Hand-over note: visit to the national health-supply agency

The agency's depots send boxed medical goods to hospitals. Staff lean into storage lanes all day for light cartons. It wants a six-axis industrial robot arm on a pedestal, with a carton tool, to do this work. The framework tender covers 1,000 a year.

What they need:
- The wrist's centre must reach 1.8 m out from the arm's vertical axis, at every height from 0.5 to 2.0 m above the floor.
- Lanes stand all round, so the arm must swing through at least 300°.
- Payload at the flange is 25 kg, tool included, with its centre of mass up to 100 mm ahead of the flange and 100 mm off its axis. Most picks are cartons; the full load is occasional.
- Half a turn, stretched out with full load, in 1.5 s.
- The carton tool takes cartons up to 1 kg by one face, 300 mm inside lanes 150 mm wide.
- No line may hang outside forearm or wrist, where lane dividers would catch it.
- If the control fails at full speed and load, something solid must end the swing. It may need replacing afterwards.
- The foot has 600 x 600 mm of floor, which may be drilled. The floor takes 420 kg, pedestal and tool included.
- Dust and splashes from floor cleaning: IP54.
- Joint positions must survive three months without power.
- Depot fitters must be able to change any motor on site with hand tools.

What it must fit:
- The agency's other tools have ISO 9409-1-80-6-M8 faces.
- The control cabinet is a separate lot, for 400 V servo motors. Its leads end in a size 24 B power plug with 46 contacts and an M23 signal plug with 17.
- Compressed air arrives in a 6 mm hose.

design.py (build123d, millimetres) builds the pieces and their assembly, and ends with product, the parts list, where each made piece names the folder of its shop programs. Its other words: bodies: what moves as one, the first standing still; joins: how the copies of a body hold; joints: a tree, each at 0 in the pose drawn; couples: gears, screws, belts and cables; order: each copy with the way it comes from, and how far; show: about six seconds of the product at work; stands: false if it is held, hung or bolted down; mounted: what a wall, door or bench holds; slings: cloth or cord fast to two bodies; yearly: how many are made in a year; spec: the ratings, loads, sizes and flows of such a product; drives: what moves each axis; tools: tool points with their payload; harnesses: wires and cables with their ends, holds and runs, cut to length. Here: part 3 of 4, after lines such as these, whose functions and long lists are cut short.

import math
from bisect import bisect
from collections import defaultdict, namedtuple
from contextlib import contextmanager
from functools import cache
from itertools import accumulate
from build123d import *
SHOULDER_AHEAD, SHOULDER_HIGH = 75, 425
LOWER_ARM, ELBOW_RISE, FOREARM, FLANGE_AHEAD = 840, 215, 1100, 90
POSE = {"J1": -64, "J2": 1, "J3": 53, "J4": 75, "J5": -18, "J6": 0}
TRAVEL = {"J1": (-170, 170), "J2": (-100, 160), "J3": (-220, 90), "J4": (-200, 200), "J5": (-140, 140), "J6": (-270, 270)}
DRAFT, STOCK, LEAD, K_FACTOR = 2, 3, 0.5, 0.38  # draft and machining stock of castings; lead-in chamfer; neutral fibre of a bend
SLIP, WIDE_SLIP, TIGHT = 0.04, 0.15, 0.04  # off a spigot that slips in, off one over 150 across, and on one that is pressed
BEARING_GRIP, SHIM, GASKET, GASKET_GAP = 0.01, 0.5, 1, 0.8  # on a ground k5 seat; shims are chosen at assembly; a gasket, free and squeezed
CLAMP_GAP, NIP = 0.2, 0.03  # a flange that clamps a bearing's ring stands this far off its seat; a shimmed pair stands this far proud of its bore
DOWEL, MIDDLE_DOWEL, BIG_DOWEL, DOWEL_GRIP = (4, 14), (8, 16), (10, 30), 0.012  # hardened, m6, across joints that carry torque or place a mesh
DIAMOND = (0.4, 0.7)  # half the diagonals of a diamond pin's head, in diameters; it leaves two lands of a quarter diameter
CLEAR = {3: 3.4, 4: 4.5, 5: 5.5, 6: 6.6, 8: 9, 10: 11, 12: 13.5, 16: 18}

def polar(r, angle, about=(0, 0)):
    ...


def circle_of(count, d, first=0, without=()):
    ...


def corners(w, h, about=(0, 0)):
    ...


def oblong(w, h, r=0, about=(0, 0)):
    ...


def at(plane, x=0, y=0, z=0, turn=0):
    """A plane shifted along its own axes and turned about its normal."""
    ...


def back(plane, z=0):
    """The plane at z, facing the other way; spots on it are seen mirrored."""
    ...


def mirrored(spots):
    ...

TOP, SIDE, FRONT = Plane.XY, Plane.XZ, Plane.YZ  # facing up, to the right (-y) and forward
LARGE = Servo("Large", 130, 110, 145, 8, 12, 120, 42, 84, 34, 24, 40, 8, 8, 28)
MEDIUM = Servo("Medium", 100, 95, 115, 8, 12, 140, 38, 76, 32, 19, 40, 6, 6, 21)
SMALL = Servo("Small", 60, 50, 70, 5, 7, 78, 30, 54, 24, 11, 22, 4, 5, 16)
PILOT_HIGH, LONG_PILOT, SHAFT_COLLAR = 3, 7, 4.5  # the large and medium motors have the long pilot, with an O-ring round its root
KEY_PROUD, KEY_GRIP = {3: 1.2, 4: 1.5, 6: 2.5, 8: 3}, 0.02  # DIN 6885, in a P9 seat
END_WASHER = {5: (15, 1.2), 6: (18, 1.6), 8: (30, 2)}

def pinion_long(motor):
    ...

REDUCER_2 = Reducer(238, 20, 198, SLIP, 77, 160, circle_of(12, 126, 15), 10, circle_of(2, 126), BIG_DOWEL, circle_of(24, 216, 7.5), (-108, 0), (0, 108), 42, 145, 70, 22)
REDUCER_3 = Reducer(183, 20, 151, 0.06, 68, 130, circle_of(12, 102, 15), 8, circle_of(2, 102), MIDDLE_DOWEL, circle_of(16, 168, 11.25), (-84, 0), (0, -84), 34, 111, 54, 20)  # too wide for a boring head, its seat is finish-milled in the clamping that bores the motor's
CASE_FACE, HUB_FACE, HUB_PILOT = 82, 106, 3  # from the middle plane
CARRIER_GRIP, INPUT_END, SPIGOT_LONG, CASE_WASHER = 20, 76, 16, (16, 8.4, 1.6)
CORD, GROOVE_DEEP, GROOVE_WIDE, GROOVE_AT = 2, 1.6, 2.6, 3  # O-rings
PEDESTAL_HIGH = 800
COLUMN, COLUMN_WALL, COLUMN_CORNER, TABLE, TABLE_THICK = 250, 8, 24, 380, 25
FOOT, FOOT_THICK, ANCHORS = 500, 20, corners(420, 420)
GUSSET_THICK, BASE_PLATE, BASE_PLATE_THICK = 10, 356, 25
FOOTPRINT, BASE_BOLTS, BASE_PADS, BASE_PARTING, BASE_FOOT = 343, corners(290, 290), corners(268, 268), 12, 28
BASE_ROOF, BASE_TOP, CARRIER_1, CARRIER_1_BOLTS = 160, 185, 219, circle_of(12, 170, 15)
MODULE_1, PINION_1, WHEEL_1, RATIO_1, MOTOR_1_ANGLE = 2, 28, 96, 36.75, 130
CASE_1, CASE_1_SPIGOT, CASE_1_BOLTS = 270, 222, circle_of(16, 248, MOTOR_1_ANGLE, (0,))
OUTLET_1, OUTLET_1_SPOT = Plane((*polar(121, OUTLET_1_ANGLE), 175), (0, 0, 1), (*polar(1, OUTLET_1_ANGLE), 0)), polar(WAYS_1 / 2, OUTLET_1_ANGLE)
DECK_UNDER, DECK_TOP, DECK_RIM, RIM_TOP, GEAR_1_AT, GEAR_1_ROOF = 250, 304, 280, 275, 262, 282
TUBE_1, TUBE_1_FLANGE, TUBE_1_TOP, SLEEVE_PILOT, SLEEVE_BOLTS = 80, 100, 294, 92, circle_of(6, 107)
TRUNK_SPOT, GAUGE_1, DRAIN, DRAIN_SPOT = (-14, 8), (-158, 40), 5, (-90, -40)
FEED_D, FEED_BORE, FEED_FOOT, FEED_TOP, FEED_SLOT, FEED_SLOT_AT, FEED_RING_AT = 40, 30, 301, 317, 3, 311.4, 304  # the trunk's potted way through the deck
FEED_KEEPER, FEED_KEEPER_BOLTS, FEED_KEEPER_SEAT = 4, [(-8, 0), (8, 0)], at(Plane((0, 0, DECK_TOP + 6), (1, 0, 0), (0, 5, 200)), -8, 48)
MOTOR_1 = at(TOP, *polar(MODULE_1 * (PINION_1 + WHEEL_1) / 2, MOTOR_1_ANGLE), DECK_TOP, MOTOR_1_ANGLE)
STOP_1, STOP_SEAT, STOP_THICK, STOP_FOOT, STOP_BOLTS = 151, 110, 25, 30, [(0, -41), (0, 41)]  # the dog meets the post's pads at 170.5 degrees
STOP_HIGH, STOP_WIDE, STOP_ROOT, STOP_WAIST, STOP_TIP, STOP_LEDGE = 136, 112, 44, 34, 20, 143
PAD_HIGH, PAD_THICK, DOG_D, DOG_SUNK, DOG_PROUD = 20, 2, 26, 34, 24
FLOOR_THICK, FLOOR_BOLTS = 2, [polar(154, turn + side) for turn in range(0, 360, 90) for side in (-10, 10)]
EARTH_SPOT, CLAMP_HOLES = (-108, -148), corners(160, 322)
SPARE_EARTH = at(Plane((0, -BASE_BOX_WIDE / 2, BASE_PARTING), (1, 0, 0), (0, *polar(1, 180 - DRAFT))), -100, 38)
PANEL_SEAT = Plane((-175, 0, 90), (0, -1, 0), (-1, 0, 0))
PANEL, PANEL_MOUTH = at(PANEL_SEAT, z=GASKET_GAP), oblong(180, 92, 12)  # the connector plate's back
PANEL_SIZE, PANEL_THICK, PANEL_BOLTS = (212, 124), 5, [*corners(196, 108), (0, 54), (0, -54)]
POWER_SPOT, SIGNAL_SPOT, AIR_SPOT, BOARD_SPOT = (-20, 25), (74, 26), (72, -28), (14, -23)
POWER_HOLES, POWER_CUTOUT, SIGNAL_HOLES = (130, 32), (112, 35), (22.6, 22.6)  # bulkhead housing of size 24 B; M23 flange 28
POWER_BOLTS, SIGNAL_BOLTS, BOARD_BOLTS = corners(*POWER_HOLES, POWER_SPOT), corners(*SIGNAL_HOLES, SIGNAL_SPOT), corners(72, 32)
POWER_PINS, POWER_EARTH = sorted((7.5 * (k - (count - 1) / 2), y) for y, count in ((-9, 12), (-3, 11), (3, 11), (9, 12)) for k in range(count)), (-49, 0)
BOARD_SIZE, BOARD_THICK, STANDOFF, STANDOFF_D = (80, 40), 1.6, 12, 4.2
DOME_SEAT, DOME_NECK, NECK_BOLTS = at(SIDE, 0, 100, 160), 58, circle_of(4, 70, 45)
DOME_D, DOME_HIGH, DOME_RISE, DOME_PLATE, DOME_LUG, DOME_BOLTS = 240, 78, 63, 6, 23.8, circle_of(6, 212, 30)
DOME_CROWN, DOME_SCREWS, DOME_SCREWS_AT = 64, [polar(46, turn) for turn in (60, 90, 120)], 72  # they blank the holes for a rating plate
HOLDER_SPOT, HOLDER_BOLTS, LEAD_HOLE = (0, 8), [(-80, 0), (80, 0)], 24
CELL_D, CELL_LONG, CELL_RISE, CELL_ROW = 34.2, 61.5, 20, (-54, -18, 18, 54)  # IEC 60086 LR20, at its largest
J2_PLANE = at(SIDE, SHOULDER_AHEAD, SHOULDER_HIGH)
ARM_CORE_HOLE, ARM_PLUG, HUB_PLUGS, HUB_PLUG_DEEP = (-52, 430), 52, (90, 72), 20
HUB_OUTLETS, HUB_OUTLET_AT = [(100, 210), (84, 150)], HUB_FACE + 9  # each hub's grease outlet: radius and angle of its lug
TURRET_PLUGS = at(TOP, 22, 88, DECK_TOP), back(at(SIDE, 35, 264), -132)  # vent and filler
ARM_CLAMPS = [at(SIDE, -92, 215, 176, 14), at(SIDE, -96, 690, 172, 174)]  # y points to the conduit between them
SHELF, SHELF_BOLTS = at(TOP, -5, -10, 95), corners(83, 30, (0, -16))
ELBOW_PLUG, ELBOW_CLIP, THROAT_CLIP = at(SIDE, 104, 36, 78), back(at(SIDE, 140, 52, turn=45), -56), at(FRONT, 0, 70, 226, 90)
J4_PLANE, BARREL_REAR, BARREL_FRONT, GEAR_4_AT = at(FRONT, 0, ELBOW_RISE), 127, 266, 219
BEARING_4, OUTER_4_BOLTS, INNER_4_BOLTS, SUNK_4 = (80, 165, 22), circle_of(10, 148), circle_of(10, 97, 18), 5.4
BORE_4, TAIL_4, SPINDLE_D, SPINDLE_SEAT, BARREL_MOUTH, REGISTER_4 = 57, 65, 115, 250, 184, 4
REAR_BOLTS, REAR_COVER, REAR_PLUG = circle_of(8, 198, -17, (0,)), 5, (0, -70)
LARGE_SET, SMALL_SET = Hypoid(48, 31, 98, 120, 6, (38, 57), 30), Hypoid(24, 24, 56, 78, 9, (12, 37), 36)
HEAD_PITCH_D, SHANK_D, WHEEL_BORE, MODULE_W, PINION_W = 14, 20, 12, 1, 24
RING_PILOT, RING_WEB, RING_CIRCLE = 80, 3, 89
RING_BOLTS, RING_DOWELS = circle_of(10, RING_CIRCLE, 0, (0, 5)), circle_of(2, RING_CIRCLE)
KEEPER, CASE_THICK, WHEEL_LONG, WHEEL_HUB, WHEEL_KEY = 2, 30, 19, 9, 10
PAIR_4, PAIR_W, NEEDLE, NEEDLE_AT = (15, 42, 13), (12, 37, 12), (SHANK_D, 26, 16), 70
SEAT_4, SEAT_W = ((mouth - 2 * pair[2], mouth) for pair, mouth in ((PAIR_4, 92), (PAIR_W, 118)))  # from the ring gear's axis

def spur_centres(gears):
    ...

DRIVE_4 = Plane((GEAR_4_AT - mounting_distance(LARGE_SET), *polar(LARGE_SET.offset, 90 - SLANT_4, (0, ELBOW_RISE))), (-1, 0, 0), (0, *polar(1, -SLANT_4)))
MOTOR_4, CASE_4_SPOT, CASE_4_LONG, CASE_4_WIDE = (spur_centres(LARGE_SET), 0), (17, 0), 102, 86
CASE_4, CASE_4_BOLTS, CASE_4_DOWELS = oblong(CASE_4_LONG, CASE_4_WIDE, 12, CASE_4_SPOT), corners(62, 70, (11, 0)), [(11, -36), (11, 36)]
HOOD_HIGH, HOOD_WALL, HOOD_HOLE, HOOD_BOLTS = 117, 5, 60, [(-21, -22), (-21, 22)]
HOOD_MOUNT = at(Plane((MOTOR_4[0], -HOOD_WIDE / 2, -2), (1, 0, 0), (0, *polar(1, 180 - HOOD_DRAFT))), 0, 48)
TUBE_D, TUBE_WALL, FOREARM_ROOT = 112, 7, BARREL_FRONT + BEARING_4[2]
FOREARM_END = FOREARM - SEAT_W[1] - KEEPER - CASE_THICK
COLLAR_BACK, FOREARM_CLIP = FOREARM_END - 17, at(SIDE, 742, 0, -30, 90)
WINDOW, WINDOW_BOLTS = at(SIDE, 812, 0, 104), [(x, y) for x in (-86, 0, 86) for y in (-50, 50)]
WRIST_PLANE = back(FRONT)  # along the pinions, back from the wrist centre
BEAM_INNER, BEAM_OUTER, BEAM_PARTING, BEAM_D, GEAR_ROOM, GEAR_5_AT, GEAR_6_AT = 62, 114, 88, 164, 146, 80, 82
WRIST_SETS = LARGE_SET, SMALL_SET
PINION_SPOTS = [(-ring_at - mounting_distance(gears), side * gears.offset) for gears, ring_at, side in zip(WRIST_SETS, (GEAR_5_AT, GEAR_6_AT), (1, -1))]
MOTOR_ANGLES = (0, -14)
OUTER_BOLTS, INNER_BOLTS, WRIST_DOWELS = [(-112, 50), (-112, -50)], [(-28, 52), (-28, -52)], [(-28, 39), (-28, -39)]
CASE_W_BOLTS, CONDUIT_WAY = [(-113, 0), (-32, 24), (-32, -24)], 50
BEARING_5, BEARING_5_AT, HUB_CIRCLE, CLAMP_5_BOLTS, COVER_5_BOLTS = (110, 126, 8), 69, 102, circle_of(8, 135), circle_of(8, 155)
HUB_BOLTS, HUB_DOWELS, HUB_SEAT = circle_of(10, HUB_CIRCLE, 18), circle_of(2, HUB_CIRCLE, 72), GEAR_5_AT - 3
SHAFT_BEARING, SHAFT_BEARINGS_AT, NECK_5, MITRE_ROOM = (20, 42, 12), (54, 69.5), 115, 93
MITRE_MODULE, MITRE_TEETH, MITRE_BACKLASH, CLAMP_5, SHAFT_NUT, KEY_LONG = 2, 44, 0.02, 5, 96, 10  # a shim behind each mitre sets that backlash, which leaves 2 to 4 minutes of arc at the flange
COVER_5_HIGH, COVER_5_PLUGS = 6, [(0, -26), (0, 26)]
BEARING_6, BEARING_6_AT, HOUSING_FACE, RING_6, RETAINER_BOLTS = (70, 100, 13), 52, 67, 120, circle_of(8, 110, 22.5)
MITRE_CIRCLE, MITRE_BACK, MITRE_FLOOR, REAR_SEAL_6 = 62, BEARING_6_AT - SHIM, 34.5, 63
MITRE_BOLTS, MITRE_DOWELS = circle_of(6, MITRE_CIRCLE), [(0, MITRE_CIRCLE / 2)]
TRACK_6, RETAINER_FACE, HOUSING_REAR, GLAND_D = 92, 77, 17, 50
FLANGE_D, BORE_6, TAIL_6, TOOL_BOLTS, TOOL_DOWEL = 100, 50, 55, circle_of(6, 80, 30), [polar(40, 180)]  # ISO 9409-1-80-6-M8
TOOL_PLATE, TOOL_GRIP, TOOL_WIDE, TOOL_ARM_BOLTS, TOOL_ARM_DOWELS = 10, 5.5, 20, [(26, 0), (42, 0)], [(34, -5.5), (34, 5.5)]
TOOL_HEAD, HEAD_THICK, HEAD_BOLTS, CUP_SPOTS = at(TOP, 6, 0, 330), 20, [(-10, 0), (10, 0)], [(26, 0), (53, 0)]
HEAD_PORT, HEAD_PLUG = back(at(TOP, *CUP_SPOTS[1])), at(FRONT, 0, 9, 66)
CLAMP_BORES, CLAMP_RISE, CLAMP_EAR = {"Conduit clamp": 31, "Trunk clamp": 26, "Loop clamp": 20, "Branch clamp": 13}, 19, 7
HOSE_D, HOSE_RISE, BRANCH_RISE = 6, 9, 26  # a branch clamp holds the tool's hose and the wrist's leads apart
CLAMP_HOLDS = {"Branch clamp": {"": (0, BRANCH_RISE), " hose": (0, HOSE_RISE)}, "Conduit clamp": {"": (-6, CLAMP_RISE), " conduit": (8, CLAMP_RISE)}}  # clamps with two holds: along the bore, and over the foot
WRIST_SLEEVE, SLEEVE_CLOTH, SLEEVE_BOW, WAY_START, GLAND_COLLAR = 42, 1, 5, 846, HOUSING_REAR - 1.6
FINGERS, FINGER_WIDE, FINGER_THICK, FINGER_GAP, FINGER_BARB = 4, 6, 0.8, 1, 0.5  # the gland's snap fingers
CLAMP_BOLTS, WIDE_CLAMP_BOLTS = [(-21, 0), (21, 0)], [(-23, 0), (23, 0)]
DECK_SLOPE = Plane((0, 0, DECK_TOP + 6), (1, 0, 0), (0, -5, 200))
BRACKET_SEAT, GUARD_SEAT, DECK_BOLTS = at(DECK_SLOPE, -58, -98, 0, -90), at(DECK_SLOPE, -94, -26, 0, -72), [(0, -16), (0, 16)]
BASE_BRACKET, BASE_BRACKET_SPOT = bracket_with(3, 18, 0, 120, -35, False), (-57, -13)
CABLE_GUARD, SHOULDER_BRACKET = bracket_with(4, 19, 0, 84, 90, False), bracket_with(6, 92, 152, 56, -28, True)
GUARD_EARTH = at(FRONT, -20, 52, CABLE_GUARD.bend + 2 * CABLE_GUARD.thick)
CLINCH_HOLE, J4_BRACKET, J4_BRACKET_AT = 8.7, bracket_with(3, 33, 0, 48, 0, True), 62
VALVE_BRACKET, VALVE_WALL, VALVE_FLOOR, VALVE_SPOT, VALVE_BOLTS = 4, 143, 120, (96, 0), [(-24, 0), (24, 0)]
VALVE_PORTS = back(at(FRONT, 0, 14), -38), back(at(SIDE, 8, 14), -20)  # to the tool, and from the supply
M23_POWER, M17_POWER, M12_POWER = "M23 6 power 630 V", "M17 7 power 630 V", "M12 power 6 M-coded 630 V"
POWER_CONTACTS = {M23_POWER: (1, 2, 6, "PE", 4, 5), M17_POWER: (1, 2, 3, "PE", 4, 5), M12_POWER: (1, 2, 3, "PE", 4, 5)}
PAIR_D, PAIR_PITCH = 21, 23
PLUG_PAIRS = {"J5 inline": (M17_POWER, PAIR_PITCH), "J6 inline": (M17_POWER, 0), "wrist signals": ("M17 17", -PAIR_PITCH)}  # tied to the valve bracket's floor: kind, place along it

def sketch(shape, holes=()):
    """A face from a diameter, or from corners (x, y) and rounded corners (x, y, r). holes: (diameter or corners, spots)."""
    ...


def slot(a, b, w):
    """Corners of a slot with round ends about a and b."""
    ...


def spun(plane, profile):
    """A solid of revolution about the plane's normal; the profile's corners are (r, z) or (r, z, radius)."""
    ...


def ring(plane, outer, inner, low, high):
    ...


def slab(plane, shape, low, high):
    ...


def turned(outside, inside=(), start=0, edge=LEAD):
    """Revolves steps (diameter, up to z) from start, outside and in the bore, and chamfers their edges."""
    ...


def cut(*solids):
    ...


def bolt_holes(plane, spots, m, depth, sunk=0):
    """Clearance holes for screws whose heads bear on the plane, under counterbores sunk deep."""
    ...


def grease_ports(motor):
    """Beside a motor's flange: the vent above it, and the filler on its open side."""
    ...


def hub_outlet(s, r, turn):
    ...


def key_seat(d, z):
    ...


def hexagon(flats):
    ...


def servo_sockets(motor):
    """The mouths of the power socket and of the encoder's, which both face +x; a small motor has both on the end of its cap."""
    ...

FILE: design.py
def make_screw(kind, m, long):
    """Socket screws: ISO 4762 with a cap head, ISO 7380 with a button head."""
    cap = kind == "ISO4762"
    d, key = ({3: (5.5, 2.5), 4: (7, 3), 5: (8.5, 4), 6: (10, 5), 8: (13, 6), 10: (16, 8), 12: (18, 10), 16: (24, 14)} if cap else {3: (5.7, 2), 4: (7.6, 2.5), 5: (9.5, 3), 6: (10.5, 4), 8: (14, 5)})[m]
    high = m if cap else 0.55 * m
    head = [(d / 2, 0.9 * m), (d / 2 - 0.1 * m, m)] if cap else [(d / 2, 0.08 * m), (0.42 * d, 0.33 * m), (0.62 * key, high)]
    with BuildPart() as screw:
        revolve(Plane.XZ * sketch([(0, -long), (m / 2 - 0.5, -long), (m / 2, 0.5 - long), (m / 2, 0), (d / 2, 0), *head, (0, high)]), Axis.Z)
        cut(slab(TOP, hexagon(key), 0.45 * high, high))
    return screw.part


def make_sleeve(d, bore, long, edge=0.3):
    with BuildPart() as sleeve:
        turned([(d, long)], [(bore, long)] if bore else (), edge=edge)
    return sleeve.part


def make_dowel(d, long):
    return make_sleeve(d + DOWEL_GRIP, 0, long)


def make_diamond_pin(d, long):
    """The round shank is pressed in. The head slips into its hole and bears only on two lands, which face along y."""
    wide, high = (share * d for share in DIAMOND)
    with BuildPart() as pin:
        turned([(d + DOWEL_GRIP, long / 2), (d - SLIP, long)])
        extrude(at(TOP, z=long / 2) * sketch(2 * d, [([(wide, 0), (0, high), (-wide, 0), (0, -high)], [(0, 0)])]), long / 2, mode=Mode.SUBTRACT)
    return pin.part


def make_nut(m, flats, high):
    with BuildPart() as nut:
        extrude(sketch(hexagon(flats), [(m, [(0, 0)])]), high)
    return nut.part


def make_key(w):
    with BuildPart() as key:
        extrude(sketch(oblong(KEY_LONG, w, w / 2)), w)
    return key.part


def make_core_plug(d):
    with BuildPart() as plug:
        turned([(d + TIGHT, 6)])  # as it sits: the cup is sold 0.3 over its seat, and is driven in with sealant
        cut(ring(TOP, d - 3, 0, 1.5, 6))
    return plug.part


def make_screw_plug(m):
    with BuildPart() as plug:
        turned([(m, 0), (1.7 * m, 4)], start=-min(m, 8))
        cut(slab(TOP, hexagon(m / 2), 0.5, 4))
    return plug.part


def make_outlet_plug():
    with BuildPart() as plug:
        turned([(10, 0)], start=-8)
        cut(slab(TOP, hexagon(5), -4, 0))
    return plug.part


def make_drain_plug():
    """Its thread ends flush with the floor, and a sintered disc in its head keeps dust out."""
    with BuildPart() as plug:
        extrude(sketch(hexagon(8)), 5)
        add(ring(TOP, DRAIN, 0, -FLOOR_THICK, 0))
        cut(ring(TOP, 3, 0, -FLOOR_THICK, 4))
    return plug.part


def make_cable_seal():
    """The braid is pushed back here and the wires are spread, so that the resin closes round each of them."""
    return make_sleeve(FEED_BORE - SLIP, CLAMP_BORES["Trunk clamp"], FEED_TOP - FEED_FOOT, 0)


def make_locknut(m, d, high):
    with BuildPart() as nut:
        extrude(sketch(d, [(m, [(0, 0)])]), high)
        cut(*(slab(at(TOP, turn=turn), oblong(4, 3, 0, (d / 2, 0)), 0, high) for turn in range(0, 360, 90)))
    return nut.part


def make_clinch_nut():
    with BuildPart() as nut:
        turned([(CLINCH_HOLE, 0), (11, 4)], [(6, 4)], -0.9, 0)
    return nut.part


def make_stop_pad():
    with BuildPart() as pad:
        extrude(sketch(oblong(STOP_THICK, PAD_HIGH, 2)), PAD_THICK)
    return pad.part


def make_grommet(hole, wall, bore):
    r = hole / 2
    with BuildPart() as grommet:
        revolve(Plane.XZ * sketch([(bore / 2, -2), (r, -2), (r + 1, 0), (r, 0), (r, wall), (r + 3, wall), (r + 3, wall + 2), (bore / 2, wall + 2)]), Axis.Z)
    return grommet.part


def make_cable_clamp(*bores, bolts=CLAMP_BOLTS, mouth=0):
    """Each bore is (diameter, height over the foot). A mouth takes a conduit's end in half the clamp's width; the other half grips the bundle."""
    top, ear = max(13, max(mouth, bores[0][0]) / 2 + 1.5), bolts[1][0] + 7
    half = [(ear, 0), (ear, CLAMP_EAR, 2), (max(15, top), CLAMP_EAR), (top, 2 * CLAMP_RISE - 1, 6)]
    with BuildPart() as clamp:
        extrude(SIDE * sketch(half + [(-x, *rest) for x, *rest in half[::-1]], [(d, [(0, rise)]) for d, rise in bores]), 10, both=True)
        if mouth:
            cut(ring(at(SIDE, 0, CLAMP_RISE), mouth, 0, -10, 0))
        bolt_holes(at(TOP, z=CLAMP_EAR), bolts, 6, CLAMP_EAR)
    return clamp.part


def make_tie_mount():
    with BuildPart() as mount:
        extrude(sketch(oblong(10, 24, 2, (0, 7)), [(CLEAR[4], [(0, 0)])]), 3)
        add(slab(TOP, oblong(10, 12, 2, (0, 13)), 0, 7))
        cut(slab(TOP, oblong(12, 7, 0, (0, 13)), 1.5, 5))
    return mount.part


def make_power_socket():
    with BuildPart() as housing:
        extrude(sketch(oblong(140, 43, 4), [(CLEAR[4], corners(*POWER_HOLES))]), 4)
        add([slab(TOP, oblong(120, 42, 5), 0, 26), slab(TOP, oblong(110, 34, 3), -8, 0)])
        cut(slab(TOP, oblong(113, 36, 3), 10, 26))
        add([ring(at(TOP, *pin), 2.5, 0, 10, 20) for pin in (*POWER_PINS, POWER_EARTH)])
    return housing.part


def make_signal_socket():
    with BuildPart() as housing:
        extrude(sketch(oblong(28, 28, 2), [(CLEAR[3], corners(*SIGNAL_HOLES))]), 3)
        add([ring(TOP, 23, 19, 3, 22), ring(TOP, 20, 0, -8, 10)])
    return housing.part


def make_air_cock():
    with BuildPart() as cock:
        turned([(10, -12), (14, 0), (20, 6), (13, 26), (20, 46), (10, 58)], [(4, 58)], -22)
    return cock.part


def make_air_knob():
    with BuildPart() as knob:
        revolve(Plane.XZ * sketch([(10, 28), (18, 28, 4), (18, 46, 5), (10, 46)]), Axis.Z)
    return knob.part


def make_cell_holder():
    with BuildPart() as holder:
        extrude(sketch(oblong(174, 24, 5), [(CLEAR[4], HOLDER_BOLTS)]), 3)
        extrude(sketch(oblong(148, 72, 4)), 24)
        cut(*(slab(at(SIDE, x, CELL_RISE), slot((0, 0.2), (0, 30), CELL_D + 0.4), -CELL_LONG / 2, CELL_LONG / 2) for x in CELL_ROW))
    return holder.part


def make_vacuum_valve():
    with BuildPart() as valve:
        extrude(sketch(oblong(62, 26, 3), [(CLEAR[4], VALVE_BOLTS)]), 26)
        add([slab(TOP, oblong(24, 22, 3, (-2, 0)), 26, 58), *(ring(port, 12, 0, -10, 0) for port in VALVE_PORTS)])
    return valve.part


def make_conduit_gland():
    """Its nose grips the hose, and the bell mouth keeps the hose's bend wide; barbed fingers snap behind the housing's rear wall."""
    collar, barb, r, nose = GLAND_COLLAR, HOUSING_REAR + 2.7, GLAND_D / 2 - 0.1, BORE_6 / 2 - 1.5
    bell = [(HOSE_D / 2, 56), (HOSE_D / 2, 28, 45), (WRIST_SLEEVE / 2 - SLEEVE_CLOTH, collar - 2)]
    crown = spun(TOP, [(r - FINGER_THICK, collar), (r, collar), (r, barb), (r + FINGER_BARB, barb), (r - FINGER_THICK / 2, barb + 2), (r - FINGER_THICK, barb + 2)])
    roots = [at(TOP, *polar(r, turn), collar, turn) for turn in range(0, 360, 360 // FINGERS)]
    with BuildPart() as gland:
        revolve(Plane.XZ * sketch([(r + 1.8, collar - 2), (r + 1.8, collar), (r, collar), (r, barb), (nose, barb + 2.2), (HOSE_D + 2, 40, 10), (HOSE_D + 2, 56, 1), *bell]), Axis.Z)
        cut(*(slab(root, oblong(2 * (FINGER_THICK + FINGER_GAP), FINGER_WIDE + 2 * FINGER_GAP), 0, 10) for root in roots))
        add([crown & slab(root, oblong(4, FINGER_WIDE), 0, 10) for root in roots])
    return gland.part


def make_wrist_sleeve():
    """Cloth round the tool's hose, from the forearm's mouth to the gland, in the forearm's frame. It is cut 55 longer than it lies, and folds as J5 bends."""
    end, bore, r = Plane(Pos(FOREARM, 0, 0) * Rot(0, POSE["J5"], 0) * at(FRONT, z=GLAND_COLLAR - 2).location), WRIST_SLEEVE - 2 * SLEEVE_CLOTH, CONDUIT_WAY / 2 - 0.1
    cuff = at(FRONT, z=WAY_START + 16)
    with BuildPart() as sleeve:
        sweep(cuff * sketch(WRIST_SLEEVE, [(bore, [(0, 0)])]), Edge.make_spline([cuff.origin, Vector(FOREARM_END + 25, SLEEVE_BOW, -2 * SLEEVE_BOW), end.origin], [cuff.z_dir, end.z_dir]))
        add(spun(cuff, [(bore / 2, -19), (r - 1, -19), (r + 0.7, -16.3), (r, -16.3), (r, 0), (bore / 2, 0)]))
    return sleeve.part


def make_fitting():
    with BuildPart() as fitting:
        turned([(6, 0), (12, 16)], [(3.6, 6), (6, 16)], -4.5)
    return fitting.part


def make_suction_cup():
    with BuildPart() as cup:
        revolve(Plane.XZ * sketch([(1.8, -6), (3, -6), (3, 0), (7, 0), (7, 6), (11, 10), (7, 14), (12.5, 22), (11, 22), (5.5, 14), (9, 10), (1.8, 6)]), Axis.Z)
    return cup.part


# ---------------------------------------------------------------- layout, in the order of assembly
PLACES, BODIES, SCREWS = defaultdict(list), defaultdict(list), {}
ORDER, JOINS, JOINTS, COUPLES, MOTORS, CLAMPS = [], [], [], [], {}, {}
BENCHES = [ORDER]


def link(place):
    """Turns a plane of that link into one of the product."""
    return lambda plane=TOP, *shift, **more: Plane(place * at(plane, *shift, **more).location)


on_base = link(Pos(0, 0, PEDESTAL_HIGH + BASE_PLATE_THICK))
on_turret = link(on_base().location * Rot(0, 0, POSE["J1"]))
on_arm = link(on_turret(TOP, SHOULDER_AHEAD, 0, SHOULDER_HIGH).location * Rot(0, POSE["J2"], 0))
on_elbow = link(on_arm(z=LOWER_ARM).location * Rot(0, POSE["J3"], 0))
on_forearm = link(on_elbow(z=ELBOW_RISE).location * Rot(POSE["J4"], 0, 0))
on_beam = link(on_forearm(TOP, FOREARM).location)
on_wrist = link(on_beam().location * Rot(0, POSE["J5"], 0))
on_flange = link(on_wrist(FRONT, turn=POSE["J6"]).location)


def listed(v):
    return [round(c, 5) + 0.0 for c in v]


def copy_of(name, link_name, plane):
    PLACES[name].append(plane.location)
    BODIES[link_name].append(f"{name}-{len(PLACES[name])}")
    return BODIES[link_name][-1]


def put(way, travel, *copies):
    BENCHES[-1].append({"put": list(copies), **({"from": listed(way), "travel": travel} if BENCHES[-1] else {})})
    return copies


# Lip seals, clinch parts and the pinions' journals are drawn at their nominal size; as sold, they are a tight fit
def fit(name, link_name, plane, travel=60, press=None):
    """Puts one copy in along its plane's normal; a negative travel brings it from below."""
    (copy,) = put(plane.z_dir * math.copysign(1, travel), abs(travel), copy_of(name, link_name, plane))
    if press:
        JOINS.append([copy, press, "press"])
    return copy


@contextmanager
def bench(name, way, travel):
    """What is put within is built aside, and then goes in as one."""
    BENCHES.append([])
    yield
    steps = BENCHES.pop()
    BENCHES[-1].append({"group": name, "steps": steps})
    put(way, travel, "@" + name)


# Cap screws are class 12.9, button screws 10.9. All go in with thread-locker, which also seals the holes that reach grease or air. Fixed faces that
# have neither O-ring nor gasket (keepers, gear cases, hood, retainer, hubs, the dome's neck, the base's floor) get liquid gasket
def screws(size, link_name, plane, spots=((0, 0),), button=False, singly=False):
    name = f"{'Button' if button else 'Cap'} screw {size}"
    SCREWS[name] = ("ISO7380" if button else "ISO4762", *map(int, size[1:].split("x")))
    for batch in [[spot] for spot in spots] if singly else [spots]:
        put(plane.z_dir, SCREWS[name][2] + 10, *(copy_of(name, link_name, at(plane, *spot)) for spot in batch))


def dowels(d, link_name, plane, spots, sunk, host):
    """Driven into reamed holes; those that no second piece shuts in also get retaining compound."""
    for spot in spots:
        fit(f"Dowel {d}", link_name, at(plane, *spot, -sunk), sunk + 5, host)


def diamond_pins(size, link_name, plane, spots, host):
    """Their relieved sides face the pilot on the plane's origin: the pilot centres, and the pins take only torque."""
    d, long = size
    for x, y in spots:
        fit(f"Diamond pin {d}", link_name, at(plane, x, y, -long / 2, math.degrees(math.atan2(y, x))), long / 2 + 5, host)


def dowel_and_diamond(size, link_name, plane, spots, host):
    """Where no pilot centres a joint, a round dowel on the first spot does."""
    (x, y), (far_x, far_y) = spots
    dowels(size[0], link_name, plane, [(x, y)], size[1] / 2, host)
    diamond_pins(size, link_name, at(plane, x, y), [(far_x - x, far_y - y)], host)


def key(w, link_name, shaft, line, d, z):
    fit(f"Key {w}", link_name, Plane(line.location * at(key_seat(d, z), z=KEY_PROUD[w] - w).location), 6, shaft)


def o_ring(name, link_name, groove):
    BENCHES[-1].append({"put": [copy_of(f"{name} O-ring", link_name, groove)], "in_place": "opened"})  # it is stretched or folded into its groove


def pilot_ring(name, link_name, seat):
    """An O-ring on the floor of a seat, which the end of the pilot squeezes."""
    fit(f"{name} O-ring", link_name, at(seat, z=-PILOT_HIGH - GROOVE_DEEP / 2), 10)


def hinge(name, parent, child, plane, **more):
    JOINTS.append({"name": name, "type": "hinge", "on": parent, "moves": child, "at": listed(plane.origin), "axis": listed(plane.z_dir), **more})


def axis(name, parent, child, plane):
    hinge(name, parent, child, plane, range=[end - POSE[name] for end in TRAVEL[name]])


def bearing(name, inner, outer, plane, travel, outer_plane=None):
    """Both rings; inner and outer are (link, the copy that the ring is pressed on, or None if it is clamped or screwed)."""
    rings = copy_of(f"{name} inner", inner[0], plane), copy_of(f"{name} outer", outer[0], outer_plane or plane)
    put(plane.z_dir * math.copysign(1, travel), abs(travel), *rings)
    JOINS.extend([ring_, seat[1], "press"] for ring_, seat in zip(rings, (inner, outer)) if seat[1])


def servo(joint, motor, link_name, seat, gear, gear_long, shaft_turn=0, end_screw=None):
    """A motor, with its gear keyed on and held by an end screw, goes into its seat. Gives the gear's copy."""
    face, rotor = back(seat), f"{joint} rotor"
    shaft = at(face, turn=shaft_turn)
    if motor is SMALL:
        pilot_ring(motor.name, link_name, seat)
    else:
        fit(f"{motor.name} O-ring", link_name, at(seat, z=-GROOVE_DEEP / 2), 10)
    with bench(f"{joint} motor", seat.z_dir, gear_long + 30):
        parts = put(face.z_dir, 0, *(copy_of(f"{motor.name} {part}", link_name, face) for part in ("stator", "brake", "encoder")), copy_of(f"{motor.name} rotor", rotor, shaft))
        copy, end = fit(gear, rotor, at(shaft, z=0 if end_screw else SHAFT_COLLAR), 50), at(shaft, z=SHAFT_COLLAR + gear_long)
        if end_screw:
            screws(end_screw, rotor, end)
        else:
            fit(f"End washer M{motor.end}", rotor, end, 10)
            screws(f"M{motor.end}x{2 * motor.end}", rotor, at(end, z=END_WASHER[motor.end][1]), button=True)
    screws("M5x16" if motor is SMALL else "M8x25", link_name, at(seat, z=motor.flange), circle_of(4, motor.circle, 45))
    hinge(rotor, link_name, rotor, face)
    MOTORS[joint] = (*parts, [Plane(face.location * mouth.location) for mouth in servo_sockets(motor)])
    return copy


def clamp(name, kind, link_name, seat, travel=10, bolts=CLAMP_BOLTS):
    copy = fit(kind, link_name, seat, travel)
    for line, spot in CLAMP_HOLDS.get(kind, {"": (0, CLAMP_RISE)}).items():
        CLAMPS[name + line] = {"by": copy, "at": listed(at(seat, 0, *spot).origin), "along": listed(seat.y_dir)}
    screws("M6x16", link_name, at(seat, z=CLAMP_EAR), bolts, singly=True)


def bracket_and_clamp(piece, sizes, name, kind, link_name, seat, size, *studs):
    leg = Plane(seat.location * sizes.seat.location)
    with bench(piece.lower(), seat.z_dir, 10):
        bracket = fit(piece, link_name, seat)
        for hole in (*(at(leg, *spot) for spot in CLAMP_BOLTS), *studs):
            fit("Clinch nut", link_name, back(hole, -sizes.thick), 4, bracket)
    screws(size, link_name, at(seat, z=sizes.thick), DECK_BOLTS)
    clamp(name, kind, link_name, leg)


def gasket(name, link_name, seat):
    fit(name, link_name, at(seat, z=(GASKET_GAP - GASKET) / 2), 10)


def plugs(link_name, plane, spots=((0, 0),)):
    put(plane.z_dir, 15, *(copy_of("Grease plug", link_name, at(plane, *spot)) for spot in spots))


def geared(follows, drive, ratio, *between, **more):
    COUPLES.append({"follows": follows, "drive": drive, "ratio": ratio, "between": list(between), **more})


def build_pedestal():
    """Fillet welds all round."""
    foot, column = fit("Pedestal foot", "base", TOP), fit("Column", "base", at(TOP, z=FOOT_THICK))
    for turn in range(0, 360, 90):
        (gusset,) = put(TOP.z_dir, 20, copy_of("Gusset", "base", Plane(Rot(0, 0, turn) * at(SIDE, COLUMN / 2, FOOT_THICK, -GUSSET_THICK / 2).location)))
        JOINS.extend([gusset, other, "weld"] for other in (foot, column))
    JOINS.extend([column, plate, "weld"] for plate in (foot, fit("Pedestal top", "base", at(TOP, z=PEDESTAL_HIGH - TABLE_THICK))))
    fit("Base plate", "base", at(TOP, z=PEDESTAL_HIGH))


def build_j1():
    up = TOP.z_dir
    axis("J1", "base", "turret", on_base(z=220))
    with bench("J1 unit", up, 60):
        turret = fit("Turret", "turret", on_turret())
        fit("J1 lip seal", "turret", back(on_turret(), GEAR_1_ROOF + 8), 50, turret)
        with bench("J1 reducer", -up, 50):
            put(up, 0, copy_of("J1 reducer case", "turret", on_turret()), copy_of("J1 reducer carrier", "base", on_base()), copy_of("J1 reducer sleeve", "J1 gear", on_turret(turn=MOTOR_1_ANGLE)))
            o_ring("J1", "turret", on_turret(z=DECK_UNDER + GROOVE_AT))
            o_ring("Tube", "base", on_base(z=BASE_TOP + GROOVE_AT))
            o_ring("Outlet", "base", on_base(TOP, *OUTLET_1_SPOT, BASE_TOP + GROOVE_DEEP / 2))
            fit("Centre gear", "J1 gear", on_turret(z=GEAR_1_AT, turn=MOTOR_1_ANGLE))
            screws("M6x16", "J1 gear", on_turret(z=GEAR_1_AT + 8, turn=MOTOR_1_ANGLE), SLEEVE_BOLTS)
        screws("M10x35", "turret", back(on_turret(), DECK_UNDER - CARRIER_GRIP), mirrored(CASE_1_BOLTS))
        dog = back(on_turret(TOP, -STOP_1), DECK_UNDER)
        fit("Stop dog", "turret", dog)
        screws("M8x70", "turret", at(dog, z=DOG_PROUD))
        with bench("base", -up, 140):
            fit("Cable tube", "base", on_base(), 20, fit("Base", "base", on_base()))
            dowels(BIG_DOWEL[0], "base", on_base(z=STOP_SEAT), [(STOP_1, 0)], BIG_DOWEL[1] / 2, "Base-1")
            (post,) = put(up, 20, copy_of("Stop post", "base", on_base(FRONT, 0, STOP_SEAT, STOP_1 - STOP_THICK / 2)))
            screws("M16x60", "base", on_base(TOP, STOP_1, 0, STOP_SEAT + STOP_FOOT), STOP_BOLTS)
            tip = on_base(SIDE, STOP_1, STOP_SEAT + STOP_HIGH - PAD_HIGH / 2)
            JOINS.extend([fit("Stop pad", "base", at(side, z=STOP_TIP / 2), 10), post, "glue"] for side in (tip, back(tip)))
        screws("M12x45", "base", back(on_base(), BASE_ROOF), CARRIER_1_BOLTS)
        with bench("base floor", -up, 20):
            fit("Base floor", "base", back(on_base(), BASE_PARTING))
            fit("Drain plug", "base", at(back(on_base(), BASE_PARTING), *DRAIN_SPOT, FLOOR_THICK), 10)
        screws("M5x10", "base", back(on_base(), BASE_PARTING - FLOOR_THICK), FLOOR_BOLTS, True)
    for spot in BASE_BOLTS:
        fit("Washer M16", "base", on_base(TOP, *spot, BASE_FOOT), 10)
    screws("M16x80", "base", on_base(z=BASE_FOOT + 3), BASE_BOLTS)
    screws("M6x8", "base", on_base(TOP, *EARTH_SPOT, BASE_FOOT))
    screws("M6x10", "base", on_base(SPARE_EARTH))
    fit("Outlet plug", "base", on_base(OUTLET_1), 12)
    for seat in TURRET_PLUGS:
        plugs("turret", on_turret(seat))
    bracket_and_clamp("Cable guard", CABLE_GUARD, "turret", "Trunk clamp", "turret", on_turret(GUARD_SEAT), "M6x12", on_turret(GUARD_STUD))
    screws("M6x8", "turret", on_turret(GUARD_STUD))
    hinge("J1 gear", "turret", "J1 gear", back(on_turret(), 240))
    geared("J1 gear", "J1", -RATIO_1, "J1 reducer sleeve-1", "J1 reducer carrier-1", unit=True)


def build_dome():
    disc = on_base(DOME_SEAT, 0, DOME_RISE, DOME_NECK + DOME_PLATE)
    fit("Dome neck", "base", on_base(DOME_SEAT))
    plate = fit("Dome plate", "base", at(disc, z=-DOME_PLATE))
    JOINS.append([fit("Grommet", "base", at(disc, 0, -DOME_RISE, -DOME_PLATE), 15), plate, "snap"])
    screws("M6x75", "base", at(disc, 0, -DOME_RISE), NECK_BOLTS)
    holder = fit("Cell holder", "base", HOLDER_PLACE)
    screws("M4x8", "base", at(HOLDER_PLACE, z=3), HOLDER_BOLTS, True)
    cells = put(disc.z_dir, 40, *(copy_of("Cell", "base", Plane(HOLDER_PLACE.location * at(SIDE, x, CELL_RISE, -CELL_LONG / 2).location)) for x in CELL_ROW))
    JOINS.extend([cell, holder, "clamp"] for cell in cells)
    gasket("Dome gasket", "base", disc)
    fit("Dome", "base", at(disc, z=GASKET_GAP))
    screws("M5x30", "base", at(disc, z=GASKET_GAP + DOME_LUG), DOME_BOLTS)
    screws("M4x8", "base", at(disc, z=GASKET_GAP + DOME_SCREWS_AT), DOME_SCREWS, True)


def build_lower_arm():
    axis("J2", "turret", "lower arm", back(on_arm(SIDE), 60))
    axis("J3", "lower arm", "elbow", back(on_elbow(SIDE), 60))
    with bench("lower arm", on_arm(SIDE).z_dir, 70):
        arm = fit("Lower arm", "lower arm", on_arm())
        fit("Core plug 52", "lower arm", back(on_arm(SIDE, *ARM_CORE_HOLE), HUB_FACE + 10), 20, arm)
        for (joint, reducer, s, housing, seat), plug, outlet in zip((("J2", REDUCER_2, 0, "turret", on_turret(J2_PLANE)), ("J3", REDUCER_3, LOWER_ARM, "elbow", on_elbow(SIDE))), HUB_PLUGS, HUB_OUTLETS):
            hub = on_arm(SIDE, 0, s)
            fit(f"Core plug {plug}", "lower arm", back(hub, HUB_FACE + HUB_PLUG_DEEP), 30, arm)
            fit("Outlet plug", "lower arm", on_arm(hub_outlet(s, *outlet)), 12)
            diamond_pins(reducer.dowel, "lower arm", back(hub, HUB_FACE), reducer.dowels, arm)
            _, case = put(-hub.z_dir, 20, copy_of(f"{joint} reducer carrier", "lower arm", at(hub, z=CASE_FACE)), copy_of(f"{joint} reducer case", housing, at(seat, z=CASE_FACE)))
            screws(f"M{reducer.screw}x35", "lower arm", back(hub, HUB_FACE - CARRIER_GRIP), reducer.bolts)
            diamond_pins(MIDDLE_DOWEL, housing, back(seat, CASE_FACE), [reducer.case_dowel], case)
            o_ring(joint, housing, at(seat, z=CASE_FACE - GROOVE_AT))
        for name, seat in zip(("arm low", "arm high"), ARM_CLAMPS):
            clamp(name, "Conduit clamp", "lower arm", on_arm(seat), bolts=WIDE_CLAMP_BOLTS)
    bracket_and_clamp("Shoulder bracket", SHOULDER_BRACKET, "shoulder", "Loop clamp", "turret", on_turret(BRACKET_SEAT), "M6x16")
    put(-on_elbow(SIDE).z_dir, 70, copy_of("Elbow", "elbow", on_elbow()))
    screws("M8x100", "turret", back(on_turret(J2_PLANE)), REDUCER_2.case_bolts)
    rear = back(on_elbow(SIDE))
    put(rear.z_dir, 10, *(copy_of("Washer M8", "elbow", at(rear, *spot)) for spot in REDUCER_3.case_bolts))  # 300 HV; they bear on the aluminium with 175 MPa
    screws("M8x100", "elbow", at(rear, z=CASE_WASHER[2]), REDUCER_3.case_bolts)


def build_main_motors():
    pinion = servo("J1", LARGE, "turret", on_turret(MOTOR_1, turn=90), "J1 pinion", pinion_long(LARGE), 180 / PINION_1 - 90)
    geared("J1 rotor", "J1 gear", -WHEEL_1 / PINION_1, pinion, "Centre gear-1")
    for joint, reducer, motor, housing, seat, turn in (("J2", REDUCER_2, LARGE, "turret", on_turret(J2_PLANE), 90), ("J3", REDUCER_3, MEDIUM, "elbow", on_elbow(SIDE), 0)):
        plugs(housing, back(seat), grease_ports(motor))
        gear = servo(joint, motor, housing, at(back(seat), turn=turn), f"{joint} input gear", INPUT_END - SHAFT_COLLAR, end_screw=f"M{motor.end}x{50 if motor is LARGE else 45}")
        geared(f"{joint} rotor", joint, reducer.ratio * (-1 if joint == "J2" else 1), gear, f"{joint} reducer carrier-1", unit=True)


def pinion_unit(joint, kind, seat, link_name, line):
    """A hypoid pinion with its preloaded pair slides into its bore. The shim at its shoulder is chosen first, and sets the pinion's depth
    within 0.05; the one in the bore is then chosen so that the keeper nips the outer rings."""
    spin = f"{joint} pinion"
    fit(f"{kind} shim", link_name, at(line, z=seat[0] - SHIM))
    with bench(spin, line.z_dir, seat[1]):
        pinion = fit(f"{joint} hypoid pinion", spin, line)
        fit(f"{kind} depth shim", spin, at(line, z=seat[0] - SHIM))
        for z in (seat[0], sum(seat) / 2):
            bearing(f"{kind} bearing", (spin, pinion), (link_name, None), at(line, z=z), 60)
    hinge(spin, link_name, spin, back(line, seat[1] - 4))

def ring_gear(joint, link_name, seat, hub, travel):
    """seat: the ring's back. Its shim sets the backlash, and two dowels carry the peaks."""
    dowels(DOWEL[0], link_name, at(seat, z=-SHIM), RING_DOWELS, 9, hub)
    fit("Ring shim", link_name, at(seat, z=-SHIM), travel)
    fit(f"{joint} ring gear", link_name, seat, travel)
    screws("M4x10", link_name, at(seat, z=RING_WEB), RING_BOLTS, True)


def spur_wheel(joint, face):
    key(3, f"{joint} pinion", f"{joint} hypoid pinion-1", face, WHEEL_BORE, WHEEL_KEY)
    wheel = fit("J6 spur wheel" if joint == "J6" else "Spur wheel", f"{joint} pinion", face, 30)
    fit("Locknut M10", f"{joint} pinion", at(face, z=WHEEL_LONG), 10)
    return wheel


def small_servo(joint, gears, link_name, face, wheel, turn):
    """face: the pinion's axis at the bearing seat's mouth, with x toward the motor."""
    seat = at(face, spur_centres(gears), 0, KEEPER + CASE_THICK, turn)
    gear = servo(joint, SMALL, link_name, seat, "Wrist pinion", pinion_long(SMALL), turn + 180 + 180 / PINION_W)
    geared(f"{joint} rotor", f"{joint} pinion", -gears.wheel / PINION_W, gear, wheel)


def build_j4():
    line, spindle = on_elbow(J4_PLANE), on_forearm(FRONT)
    axis("J4", "elbow", "forearm", at(line, z=BARREL_FRONT + 11))
    fit("J4 front seal", "elbow", back(line, BARREL_FRONT - 4), -30, "Elbow-1")
    with bench("forearm", line.z_dir, 170):
        forearm = fit("Forearm", "forearm", on_forearm())
        fit("Throat bush", "forearm", spindle, -40, forearm)
        clamp("forearm", "Branch clamp", "forearm", on_forearm(FOREARM_CLIP), 150)
        bearing("J4 bearing", ("forearm", None), ("elbow", None), at(spindle, z=BARREL_FRONT), -170, at(line, z=BARREL_FRONT))
        fit("J4 spindle", "forearm", spindle, -160)
        screws("M5x50", "forearm", back(spindle, SPINDLE_SEAT), INNER_4_BOLTS)
    screws("M5x30", "elbow", at(line, z=FOREARM_ROOT - SUNK_4), OUTER_4_BOLTS, singly=True)
    ring_gear("J4", "forearm", back(spindle, GEAR_4_AT), "J4 spindle-1", 110)
    rear = back(line, BARREL_REAR)
    pilot_ring("Cover", "elbow", rear)
    with bench("elbow cover", rear.z_dir, 15):
        fit("J4 rear seal", "elbow", back(rear, 3), 15, fit("Elbow cover", "elbow", rear))
    screws("M5x12", "elbow", at(rear, z=REAR_COVER), mirrored(REAR_BOLTS), True)
    drive, pad = on_elbow(DRIVE_4), on_elbow(DRIVE_4, z=SEAT_4[1])
    with bench("J4 cartridge", drive.z_dir, 80):
        fit("J4 cartridge", "elbow", drive)
        pinion_unit("J4", "Cartridge", SEAT_4, "elbow", drive)
    geared("J4 pinion", "J4", LARGE_SET.ratio, "J4 hypoid pinion-1", "J4 ring gear-1", unit=True)
    dowel_and_diamond(DOWEL, "elbow", pad, CASE_4_DOWELS, "Elbow-1")
    fit("J4 keeper", "elbow", pad)
    wheel, top = spur_wheel("J4", pad), at(pad, z=KEEPER + CASE_THICK)
    fit("J4 gear case", "elbow", at(pad, z=KEEPER))
    screws("M5x35", "elbow", at(top, z=-6), CASE_4_BOLTS)
    small_servo("J4", LARGE_SET, "elbow", pad, wheel, 90)
    with bench("hood", top.z_dir, 150):
        hood = fit("Hood", "elbow", top)
        JOINS.append([fit("Hood grommet", "elbow", at(top, *MOTOR_4, HOOD_HIGH - HOOD_WALL), 15), hood, "snap"])
    screws("M5x12", "elbow", at(top, z=5), HOOD_BOLTS, True)
    mount = Plane(top.location * HOOD_MOUNT.location)
    fit("Tie mount", "elbow", mount, 10)
    screws("M4x8", "elbow", at(mount, z=3), button=True)
    plugs("elbow", on_elbow(ELBOW_PLUG))
    plugs("elbow", at(rear, *REAR_PLUG, REAR_COVER))
    clamp("elbow", "Loop clamp", "elbow", on_elbow(THROAT_CLIP))
    clamp("neck", "Loop clamp", "elbow", on_elbow(ELBOW_CLIP))
    bracket_and_clamp("J4 bracket", J4_BRACKET, "bore", "Branch clamp", "elbow", at(rear, 0, J4_BRACKET_AT, REAR_COVER, -90), "M6x10")
    put(on_elbow().z_dir, 20, copy_of("Valve bracket", "elbow", VALVE_WALL_PLACE))
    screws("M8x14", "elbow", on_elbow(SHELF, z=VALVE_BRACKET), SHELF_BOLTS)
    fit("Vacuum valve", "elbow", VALVE_PLACE, 10)
    screws("M4x30", "elbow", at(VALVE_PLACE, z=26), VALVE_BOLTS)


def build_j6():
    line, flange = on_wrist(FRONT), on_flange()
    axis("J6", "wrist", "flange", at(line, z=BEARING_6_AT + 6))
    fit("J6 rear seal", "wrist", at(line, z=HOUSING_FACE - 41), 50, "Wrist housing-1")
    with bench("flange", line.z_dir, 60):
        fit("Tool flange", "flange", flange)
        with bench("retainer", -line.z_dir, 60):
            fit("J6 front seal", "wrist", back(line, RETAINER_FACE), -15, fit("J6 retainer", "wrist", line))
        bearing("J6 bearing", ("flange", "Tool flange-1"), ("wrist", None), at(line, z=BEARING_6_AT), -50)
        diamond_pins(DOWEL, "flange", back(flange, BEARING_6_AT + CLAMP_GAP), mirrored(MITRE_DOWELS), "Tool flange-1")
        fit("Mitre shim", "flange", at(flange, z=MITRE_BACK), -40)
        fit("Driven mitre", "flange", at(flange, turn=180 / MITRE_TEETH), -40)
        screws("M4x40", "flange", at(flange, z=FLANGE_AHEAD - 5), MITRE_BOLTS)
    screws("M4x20", "wrist", at(line, z=RETAINER_FACE), RETAINER_BOLTS, True)
    JOINS.append([fit("Conduit gland", "wrist", line, -50), "Wrist housing-1", "snap"])


def build_j5():
    fixed, hub = on_beam(SIDE), on_wrist(SIDE)
    axis("J5", "forearm", "wrist", back(fixed, BEARING_5_AT + 4))
    fit("J5 lip seal", "forearm", at(fixed, z=BEAM_INNER), -20, "Beam-1")
    bearing("J5 bearing", ("wrist", "J5 hub-1"), ("forearm", None), at(fixed, z=BEARING_5_AT), 60)
    ring_ = at(fixed, z=BEARING_5_AT + BEARING_5[2])
    fit("J5 clamp ring", "forearm", ring_)
    screws("M4x14", "forearm", at(ring_, z=CLAMP_5), CLAMP_5_BOLTS)
    with bench("J5 hub", hub.z_dir, 90):
        fit("J5 hub", "wrist", hub)
        (near, far), rings = SHAFT_BEARINGS_AT, (("J6 shaft", "J6 shaft-1"), ("wrist", None))
        bearing("Shaft bearing", *rings, at(hub, z=near), -20)
        fit("Shaft spacer", "J6 shaft", hub, 20)
        bearing("Shaft bearing", *rings, at(hub, z=far), 20)
        with bench("J6 shaft", -hub.z_dir, 70):
            fit("J6 shaft", "J6 shaft", hub)
            fit("Driving mitre", "J6 shaft", hub, 80, "J6 shaft-1")
            fit("Shaft shim", "J6 shaft", at(hub, z=near - SHIM))
        fit("Shaft shim", "J6 shaft", at(hub, z=far + SHAFT_BEARING[2]), 30)
        fit("J6 ring gear", "J6 shaft", at(hub, z=GEAR_6_AT), 30, "J6 shaft-1")
        fit("Locknut M15", "J6 shaft", at(hub, z=SHAFT_NUT), 10)
    with bench("wrist housing", -hub.z_dir, 60):
        housing = fit("Wrist housing", "wrist", on_wrist())
        fit("J5 seal ring", "wrist", hub, 15, housing)
        diamond_pins(DOWEL, "wrist", at(hub, z=BEARING_5_AT - CLAMP_GAP), HUB_DOWELS, housing)
    screws("M4x16", "wrist", at(hub, z=HUB_SEAT), HUB_BOLTS, True)
    ring_gear("J5", "wrist", at(hub, z=GEAR_5_AT), "J5 hub-1", 60)
    hinge("J6 shaft", "wrist", "J6 shaft", at(hub, z=SHAFT_BEARINGS_AT[0] + 3))
    geared("J6 shaft", "J6", -1, "Driving mitre-1", "Driven mitre-1")


def build_wrist():
    root = on_beam(WRIST_PLANE, z=SEAT_W[1])
    lines = [on_beam(WRIST_PLANE, *spot, turn=angle) for spot, angle in zip(PINION_SPOTS, MOTOR_ANGLES)]
    with bench("wrist", -root.z_dir, 160):
        beam = fit("Beam", "forearm", on_beam())
        build_j5()
        build_j6()
        for joint, line, gears in zip(("J5", "J6"), lines, WRIST_SETS):
            fit("Needle bearing", "forearm", at(line, z=NEEDLE_AT), 60, beam)
            pinion_unit(joint, "Pinion", SEAT_W, "forearm", line)
            # The J6 pinion sits in the beam, so it also turns when J5 does
            geared(f"{joint} pinion", "J5" if joint == "J5" else "J6 shaft", gears.ratio, f"{joint} hypoid pinion-1", f"{joint} ring gear-1", unit=True)
        dowels(5, "forearm", root, WRIST_DOWELS, 7, beam)
        fit("Wrist keeper", "forearm", root)
        wheels = [spur_wheel(joint, at(line, z=SEAT_W[1])) for joint, line in zip(("J5", "J6"), lines)]
        fit("Wrist gear case", "forearm", at(root, z=KEEPER))
        screws("M5x35", "forearm", at(root, z=KEEPER + CASE_THICK - 6), CASE_W_BOLTS)
        for joint, gears, line, wheel, angle in zip(("J5", "J6"), WRIST_SETS, lines, wheels, MOTOR_ANGLES):
            small_servo(joint, gears, "forearm", at(line, z=SEAT_W[1]), wheel, -angle)
        gasket("Wrist gasket", "forearm", on_beam(SIDE, z=BEAM_OUTER))
        cover = on_beam(SIDE, z=BEAM_OUTER + GASKET_GAP)
        fit("Wrist cover", "forearm", cover, 20)
        screws("M4x12", "forearm", at(cover, z=3), COVER_5_BOLTS, True)
        plugs("forearm", at(cover, z=COVER_5_HIGH), COVER_5_PLUGS)
        (sleeve,) = put(on_forearm().y_dir, 60, copy_of("Wrist sleeve", "forearm", on_forearm()))
        JOINS.extend([[sleeve, "Forearm-1", "snap"], [sleeve, "Conduit gland-1", "glue"]])
    screws("M6x60", "forearm", back(on_forearm(FRONT), COLLAR_BACK), OUTER_BOLTS)
    screws("M6x55", "forearm", back(root, -10), INNER_BOLTS)


def build_tool():
    face = on_flange(z=FLANGE_AHEAD)
    with bench("tool", face.z_dir, 20):
        plate = fit("Tool plate", "flange", face)
        diamond_pins(MIDDLE_DOWEL, "flange", back(face), mirrored(TOOL_DOWEL), plate)  # the flange's own hole stays open for other tools' pins
        dowel_and_diamond(DOWEL, "flange", at(face, z=TOOL_PLATE), TOOL_ARM_DOWELS, plate)
        put(face.z_dir, 10, copy_of("Tool arm", "flange", Plane(face.location * at(SIDE, z=-TOOL_WIDE / 2).location)))
        screws("M6x16", "flange", back(face, 6.3), TOOL_ARM_BOLTS)
        fit("Tool head", "flange", HEAD_PLACE, 10)
        screws("M6x25", "flange", at(HEAD_PLACE, z=HEAD_THICK - 7), HEAD_BOLTS)
        fit("Hose fitting", "flange", Plane(HEAD_PLACE.location * HEAD_PORT.location), 10)
        fit("Air plug", "flange", Plane(HEAD_PLACE.location * HEAD_PLUG.location), 10)
        put(face.z_dir, 10, *(copy_of("Suction cup", "flange", at(HEAD_PLACE, *spot, HEAD_THICK)) for spot in CUP_SPOTS))
    screws("M8x16", "flange", at(face, z=TOOL_GRIP), TOOL_BOLTS, True, singly=True)
    gasket("Window gasket", "forearm", on_forearm(WINDOW))
    fit("Side cover", "forearm", on_forearm(WINDOW, z=GASKET_GAP), 30)
    screws("M5x16", "forearm", on_forearm(WINDOW, z=GASKET_GAP + 5), WINDOW_BOLTS, True)


def build_feed_through():
    """The trunk's tail is fed down the cable tube, and the feed-through follows it in from behind, under the J2 housing."""
    line, keeper = on_turret(TOP, *TRUNK_SPOT), on_turret(FEED_KEEPER_SEAT)
    with bench("feed-through", line.z_dir, 0):
        bush, resin = fit("Feed-through", "turret", line), copy_of("Cable seal", "turret", at(line, z=FEED_FOOT))
        BENCHES[-1].append({"put": [resin], "in_place": "poured"})
        JOINS.append([resin, bush, "glue"])
        o_ring("Feed", "turret", at(line, z=FEED_RING_AT))
    way_out = (0, 0, DECK_SLOPE.origin.Z - FEED_FOOT + LEAD), (-54, -6, 20), (-170, 0, 0)
    BENCHES[-1][-1] = {"put": ["@feed-through"], "path": [listed(at(line, *move).origin - line.origin) for move in way_out]}
    put(keeper.y_dir, FEED_SLOT, copy_of("Feed keeper", "turret", keeper))
    screws("M5x12", "turret", at(keeper, z=FEED_KEEPER), FEED_KEEPER_BOLTS, True)


def build_connector_plate():
    """It goes on last: the trunk's tail is drawn out of the base's mouth with the cells' lead, and plugged and clamped there."""
    panel, outer = on_base(PANEL), on_base(PANEL, z=PANEL_THICK)
    gasket("Panel gasket", "base", on_base(PANEL_SEAT))
    with bench("connector plate", panel.z_dir, 200):
        plate = fit("Connector plate", "base", panel)
        for spot in BOARD_BOLTS:
            fit("Standoff", "base", back(at(at(outer, *BOARD_SPOT), *spot)), -15, plate)
        fit("Power socket", "base", at(outer, *POWER_SPOT), 20)
        screws("M4x8", "base", at(outer, z=4), POWER_BOLTS, True)
        fit("Signal socket", "base", at(outer, *SIGNAL_SPOT), 20)
        screws("M3x8", "base", at(outer, z=3), SIGNAL_BOLTS, True)
        put(panel.z_dir, 30, *(copy_of(name, "base", at(outer, *AIR_SPOT)) for name in ("Air cock", "Air knob")))
        fit("Bulkhead nut", "base", back(at(panel, *AIR_SPOT)), 25)
        bracket_and_clamp("Base bracket", BASE_BRACKET, "base", "Trunk clamp", "base", BASE_BRACKET_PLACE, "M5x8")
        fit("Encoder board", "base", BOARD_PLACE, 10)
        screws("M3x8", "base", at(BOARD_PLACE, z=BOARD_THICK), BOARD_BOLTS, True)
    screws("M5x16", "base", outer, PANEL_BOLTS, True)


GUARD_STUD = Plane(GUARD_SEAT.location * GUARD_EARTH.location)
BASE_BRACKET_PLACE = back(on_base(PANEL, *BASE_BRACKET_SPOT, turn=-90))
BOARD_PLACE = back(on_base(PANEL, *BOARD_SPOT), PANEL_THICK - STANDOFF)
HOLDER_PLACE = at(on_base(DOME_SEAT, 0, DOME_RISE, DOME_NECK + DOME_PLATE), *HOLDER_SPOT)
VALVE_WALL_PLACE = on_elbow(Plane(at(SHELF, -2 * VALVE_BRACKET - VALVE_FLOOR / 2, 0, VALVE_WALL + 2 * VALVE_BRACKET).origin, (0, 0, -1), (1, 0, 0)))
VALVE_PLACE = at(VALVE_WALL_PLACE, *VALVE_SPOT, VALVE_BRACKET)
HEAD_PLACE = on_flange(TOOL_HEAD, z=FLANGE_AHEAD)
for stage in (build_pedestal, build_j1, build_dome, build_lower_arm, build_main_motors, build_j4, build_wrist, build_tool, build_feed_through, build_connector_plate):
    stage()


# ---------------------------------------------------------------- wiring
# The controller stands in its own cabinet; its stop chain cuts the amplifiers and lets the brakes fall.
# Rails: motor phases 400 V from six amplifier channels (J1 and J2 9 A, J3 6 A, J4 to J6 1.5 A; three times that for seconds), by the power socket;
#   24 V from the brake outputs (0.8 A at most each) and from the robot's I/O for the vacuum valve (0.1 A, one output, one input for its switch), by the power socket;
#   5 V, 0.5 A and six serial pairs for the encoders, by the signal socket and the encoder board; 6 V, under 1 mA, from the four cells, by the board's fuse and diode.
# Each motor has a sealed power plug (U, V, W, earth, brake) and a sealed encoder plug: J1 to J4 on the "Arm" harness, J5 and J6 on the "Wrist" harness,
#   which parts from it at a 630 V plug pair for each motor and a signal pair for both encoders.
# Every live wire beside the phases is insulated for 600 V. Each encoder's screen is clamped in its plug's shell, and goes by its drain wire to the board,
# whose plated screw holes earth it on the connector plate; the signal socket's last contact carries it on to the controller.
MOTOR_WIRES = {"J1": (14, 9), "J2": (14, 9), "J3": (16, 6), "J4": (22, 1.5), "J5": (22, 1.5), "J6": (22, 1.5)}  # AWG, amps
CORE_COLOURS, ARM_AXES, WRIST_AXES = ("red", "black", "white", "blue", "orange", "grey", "drain"), ("J1", "J2", "J3", "J4"), ("J5", "J6")
TRUNK, ON_THE_BENCH = "conduit 23", {"after": "Encoder board-1"}  # the connector plate is wired behind the base, before it goes on
SIGNAL_PINS = circle_of(11, 13) + circle_of(5, 6) + [(0, 0)]


def spot_on(frame, x, y, z):
    return listed(frame().from_local_coords((x, y, z)))


def way_on(frame, x, y, z):
    return listed((frame().from_local_coords((x, y, z)) - frame().origin).normalized())


def led(frame, *spots):
    return [spot_on(frame, *spot) for spot in spots]


def wound(turn):
    """Half-way along the forearm's tube, where leads and hose have made half of the turn that lies between their two clamps."""
    return led(on_elbow, (410, *polar(8, 135 + POSE["J4"] / 2 + turn, (0, ELBOW_RISE))))


def breakout(frame, spot, way, **more):
    return {"at": spot_on(frame, *spot), "along": way_on(frame, *way), **more}


def end_at(copy, by, mouth, **more):
    return {"on": copy, "by": by, "at": listed(mouth.origin), "out": listed(mouth.z_dir), "row": listed(mouth.y_dir), **more}


def contacts(copy, by, rear, spots):
    return end_at(copy, by, rear, pins={str(k): listed(at(rear, *spot).origin) for k, spot in enumerate(spots, 1)}, **ON_THE_BENCH)


def ring_end(copy, seat, out, m=6):
    return {"on": copy, "by": f"ring M{m}", "at": listed(seat.origin), "out": out, "row": listed(seat.z_dir)}


def motor_plugs(joints):
    plugs = {}
    for joint in joints:
        _, brake, encoder, _, mouths = MOTORS[joint]
        power, host = {LARGE.name: (M23_POWER, brake), MEDIUM.name: (M17_POWER, brake), SMALL.name: (M12_POWER, encoder)}[brake.split()[0]]
        for name, copy, kind, mouth in zip((f"{joint} power", f"{joint} encoder"), (host, encoder), (power, "M12 8"), mouths):
            plugs[name] = end_at(copy, kind, mouth, keyed=f"marked {joint}", **({"exit": PLUG_EXITS[name], "row": listed(mouth.z_dir.cross(Vector(PLUG_EXITS[name])))} if name in PLUG_EXITS else {}))
    return plugs


def plug_pairs(other):
    """One half of each pair at which the wrist's harness parts from the arm's."""
    mouths = {name: Plane(on_elbow(SHELF).location * at(SIDE, x, VALVE_BRACKET + PAIR_D / 2 + LEAD, -40).location) for name, (_, x) in PLUG_PAIRS.items()}
    return {name: {"body": "elbow", "by": PLUG_PAIRS[name][0], "at": listed(mouth.origin), "out": listed(mouth.z_dir * (1 if other == "Arm" else -1)), "mates": f"{other}.{name}"} for name, mouth in mouths.items()}


def motor_leads(joints):
    """Each as net, the pin at its motor, wire and amps."""
    wires = []
    for joint in joints:
        awg, amps = MOTOR_WIRES[joint]
        leads = [*((phase, f"AWG{awg} flex 600 V {colour}", amps) for phase, colour in zip("UVW", ("red", "white", "black"))), ("PE", f"AWG{awg} flex green-yellow", 0),
                 ("BRAKE+", "AWG22 flex 600 V brown", 0.8), ("BRAKE-", "AWG22 flex 600 V blue", 0.8)]
        pins = POWER_CONTACTS[motor_plugs([joint])[f"{joint} power"]["by"]]
        wires += [[f"{joint}_{net}", f"{joint} power.{pin}", kind, current] for pin, (net, kind, current) in zip(pins, leads)]
    return wires
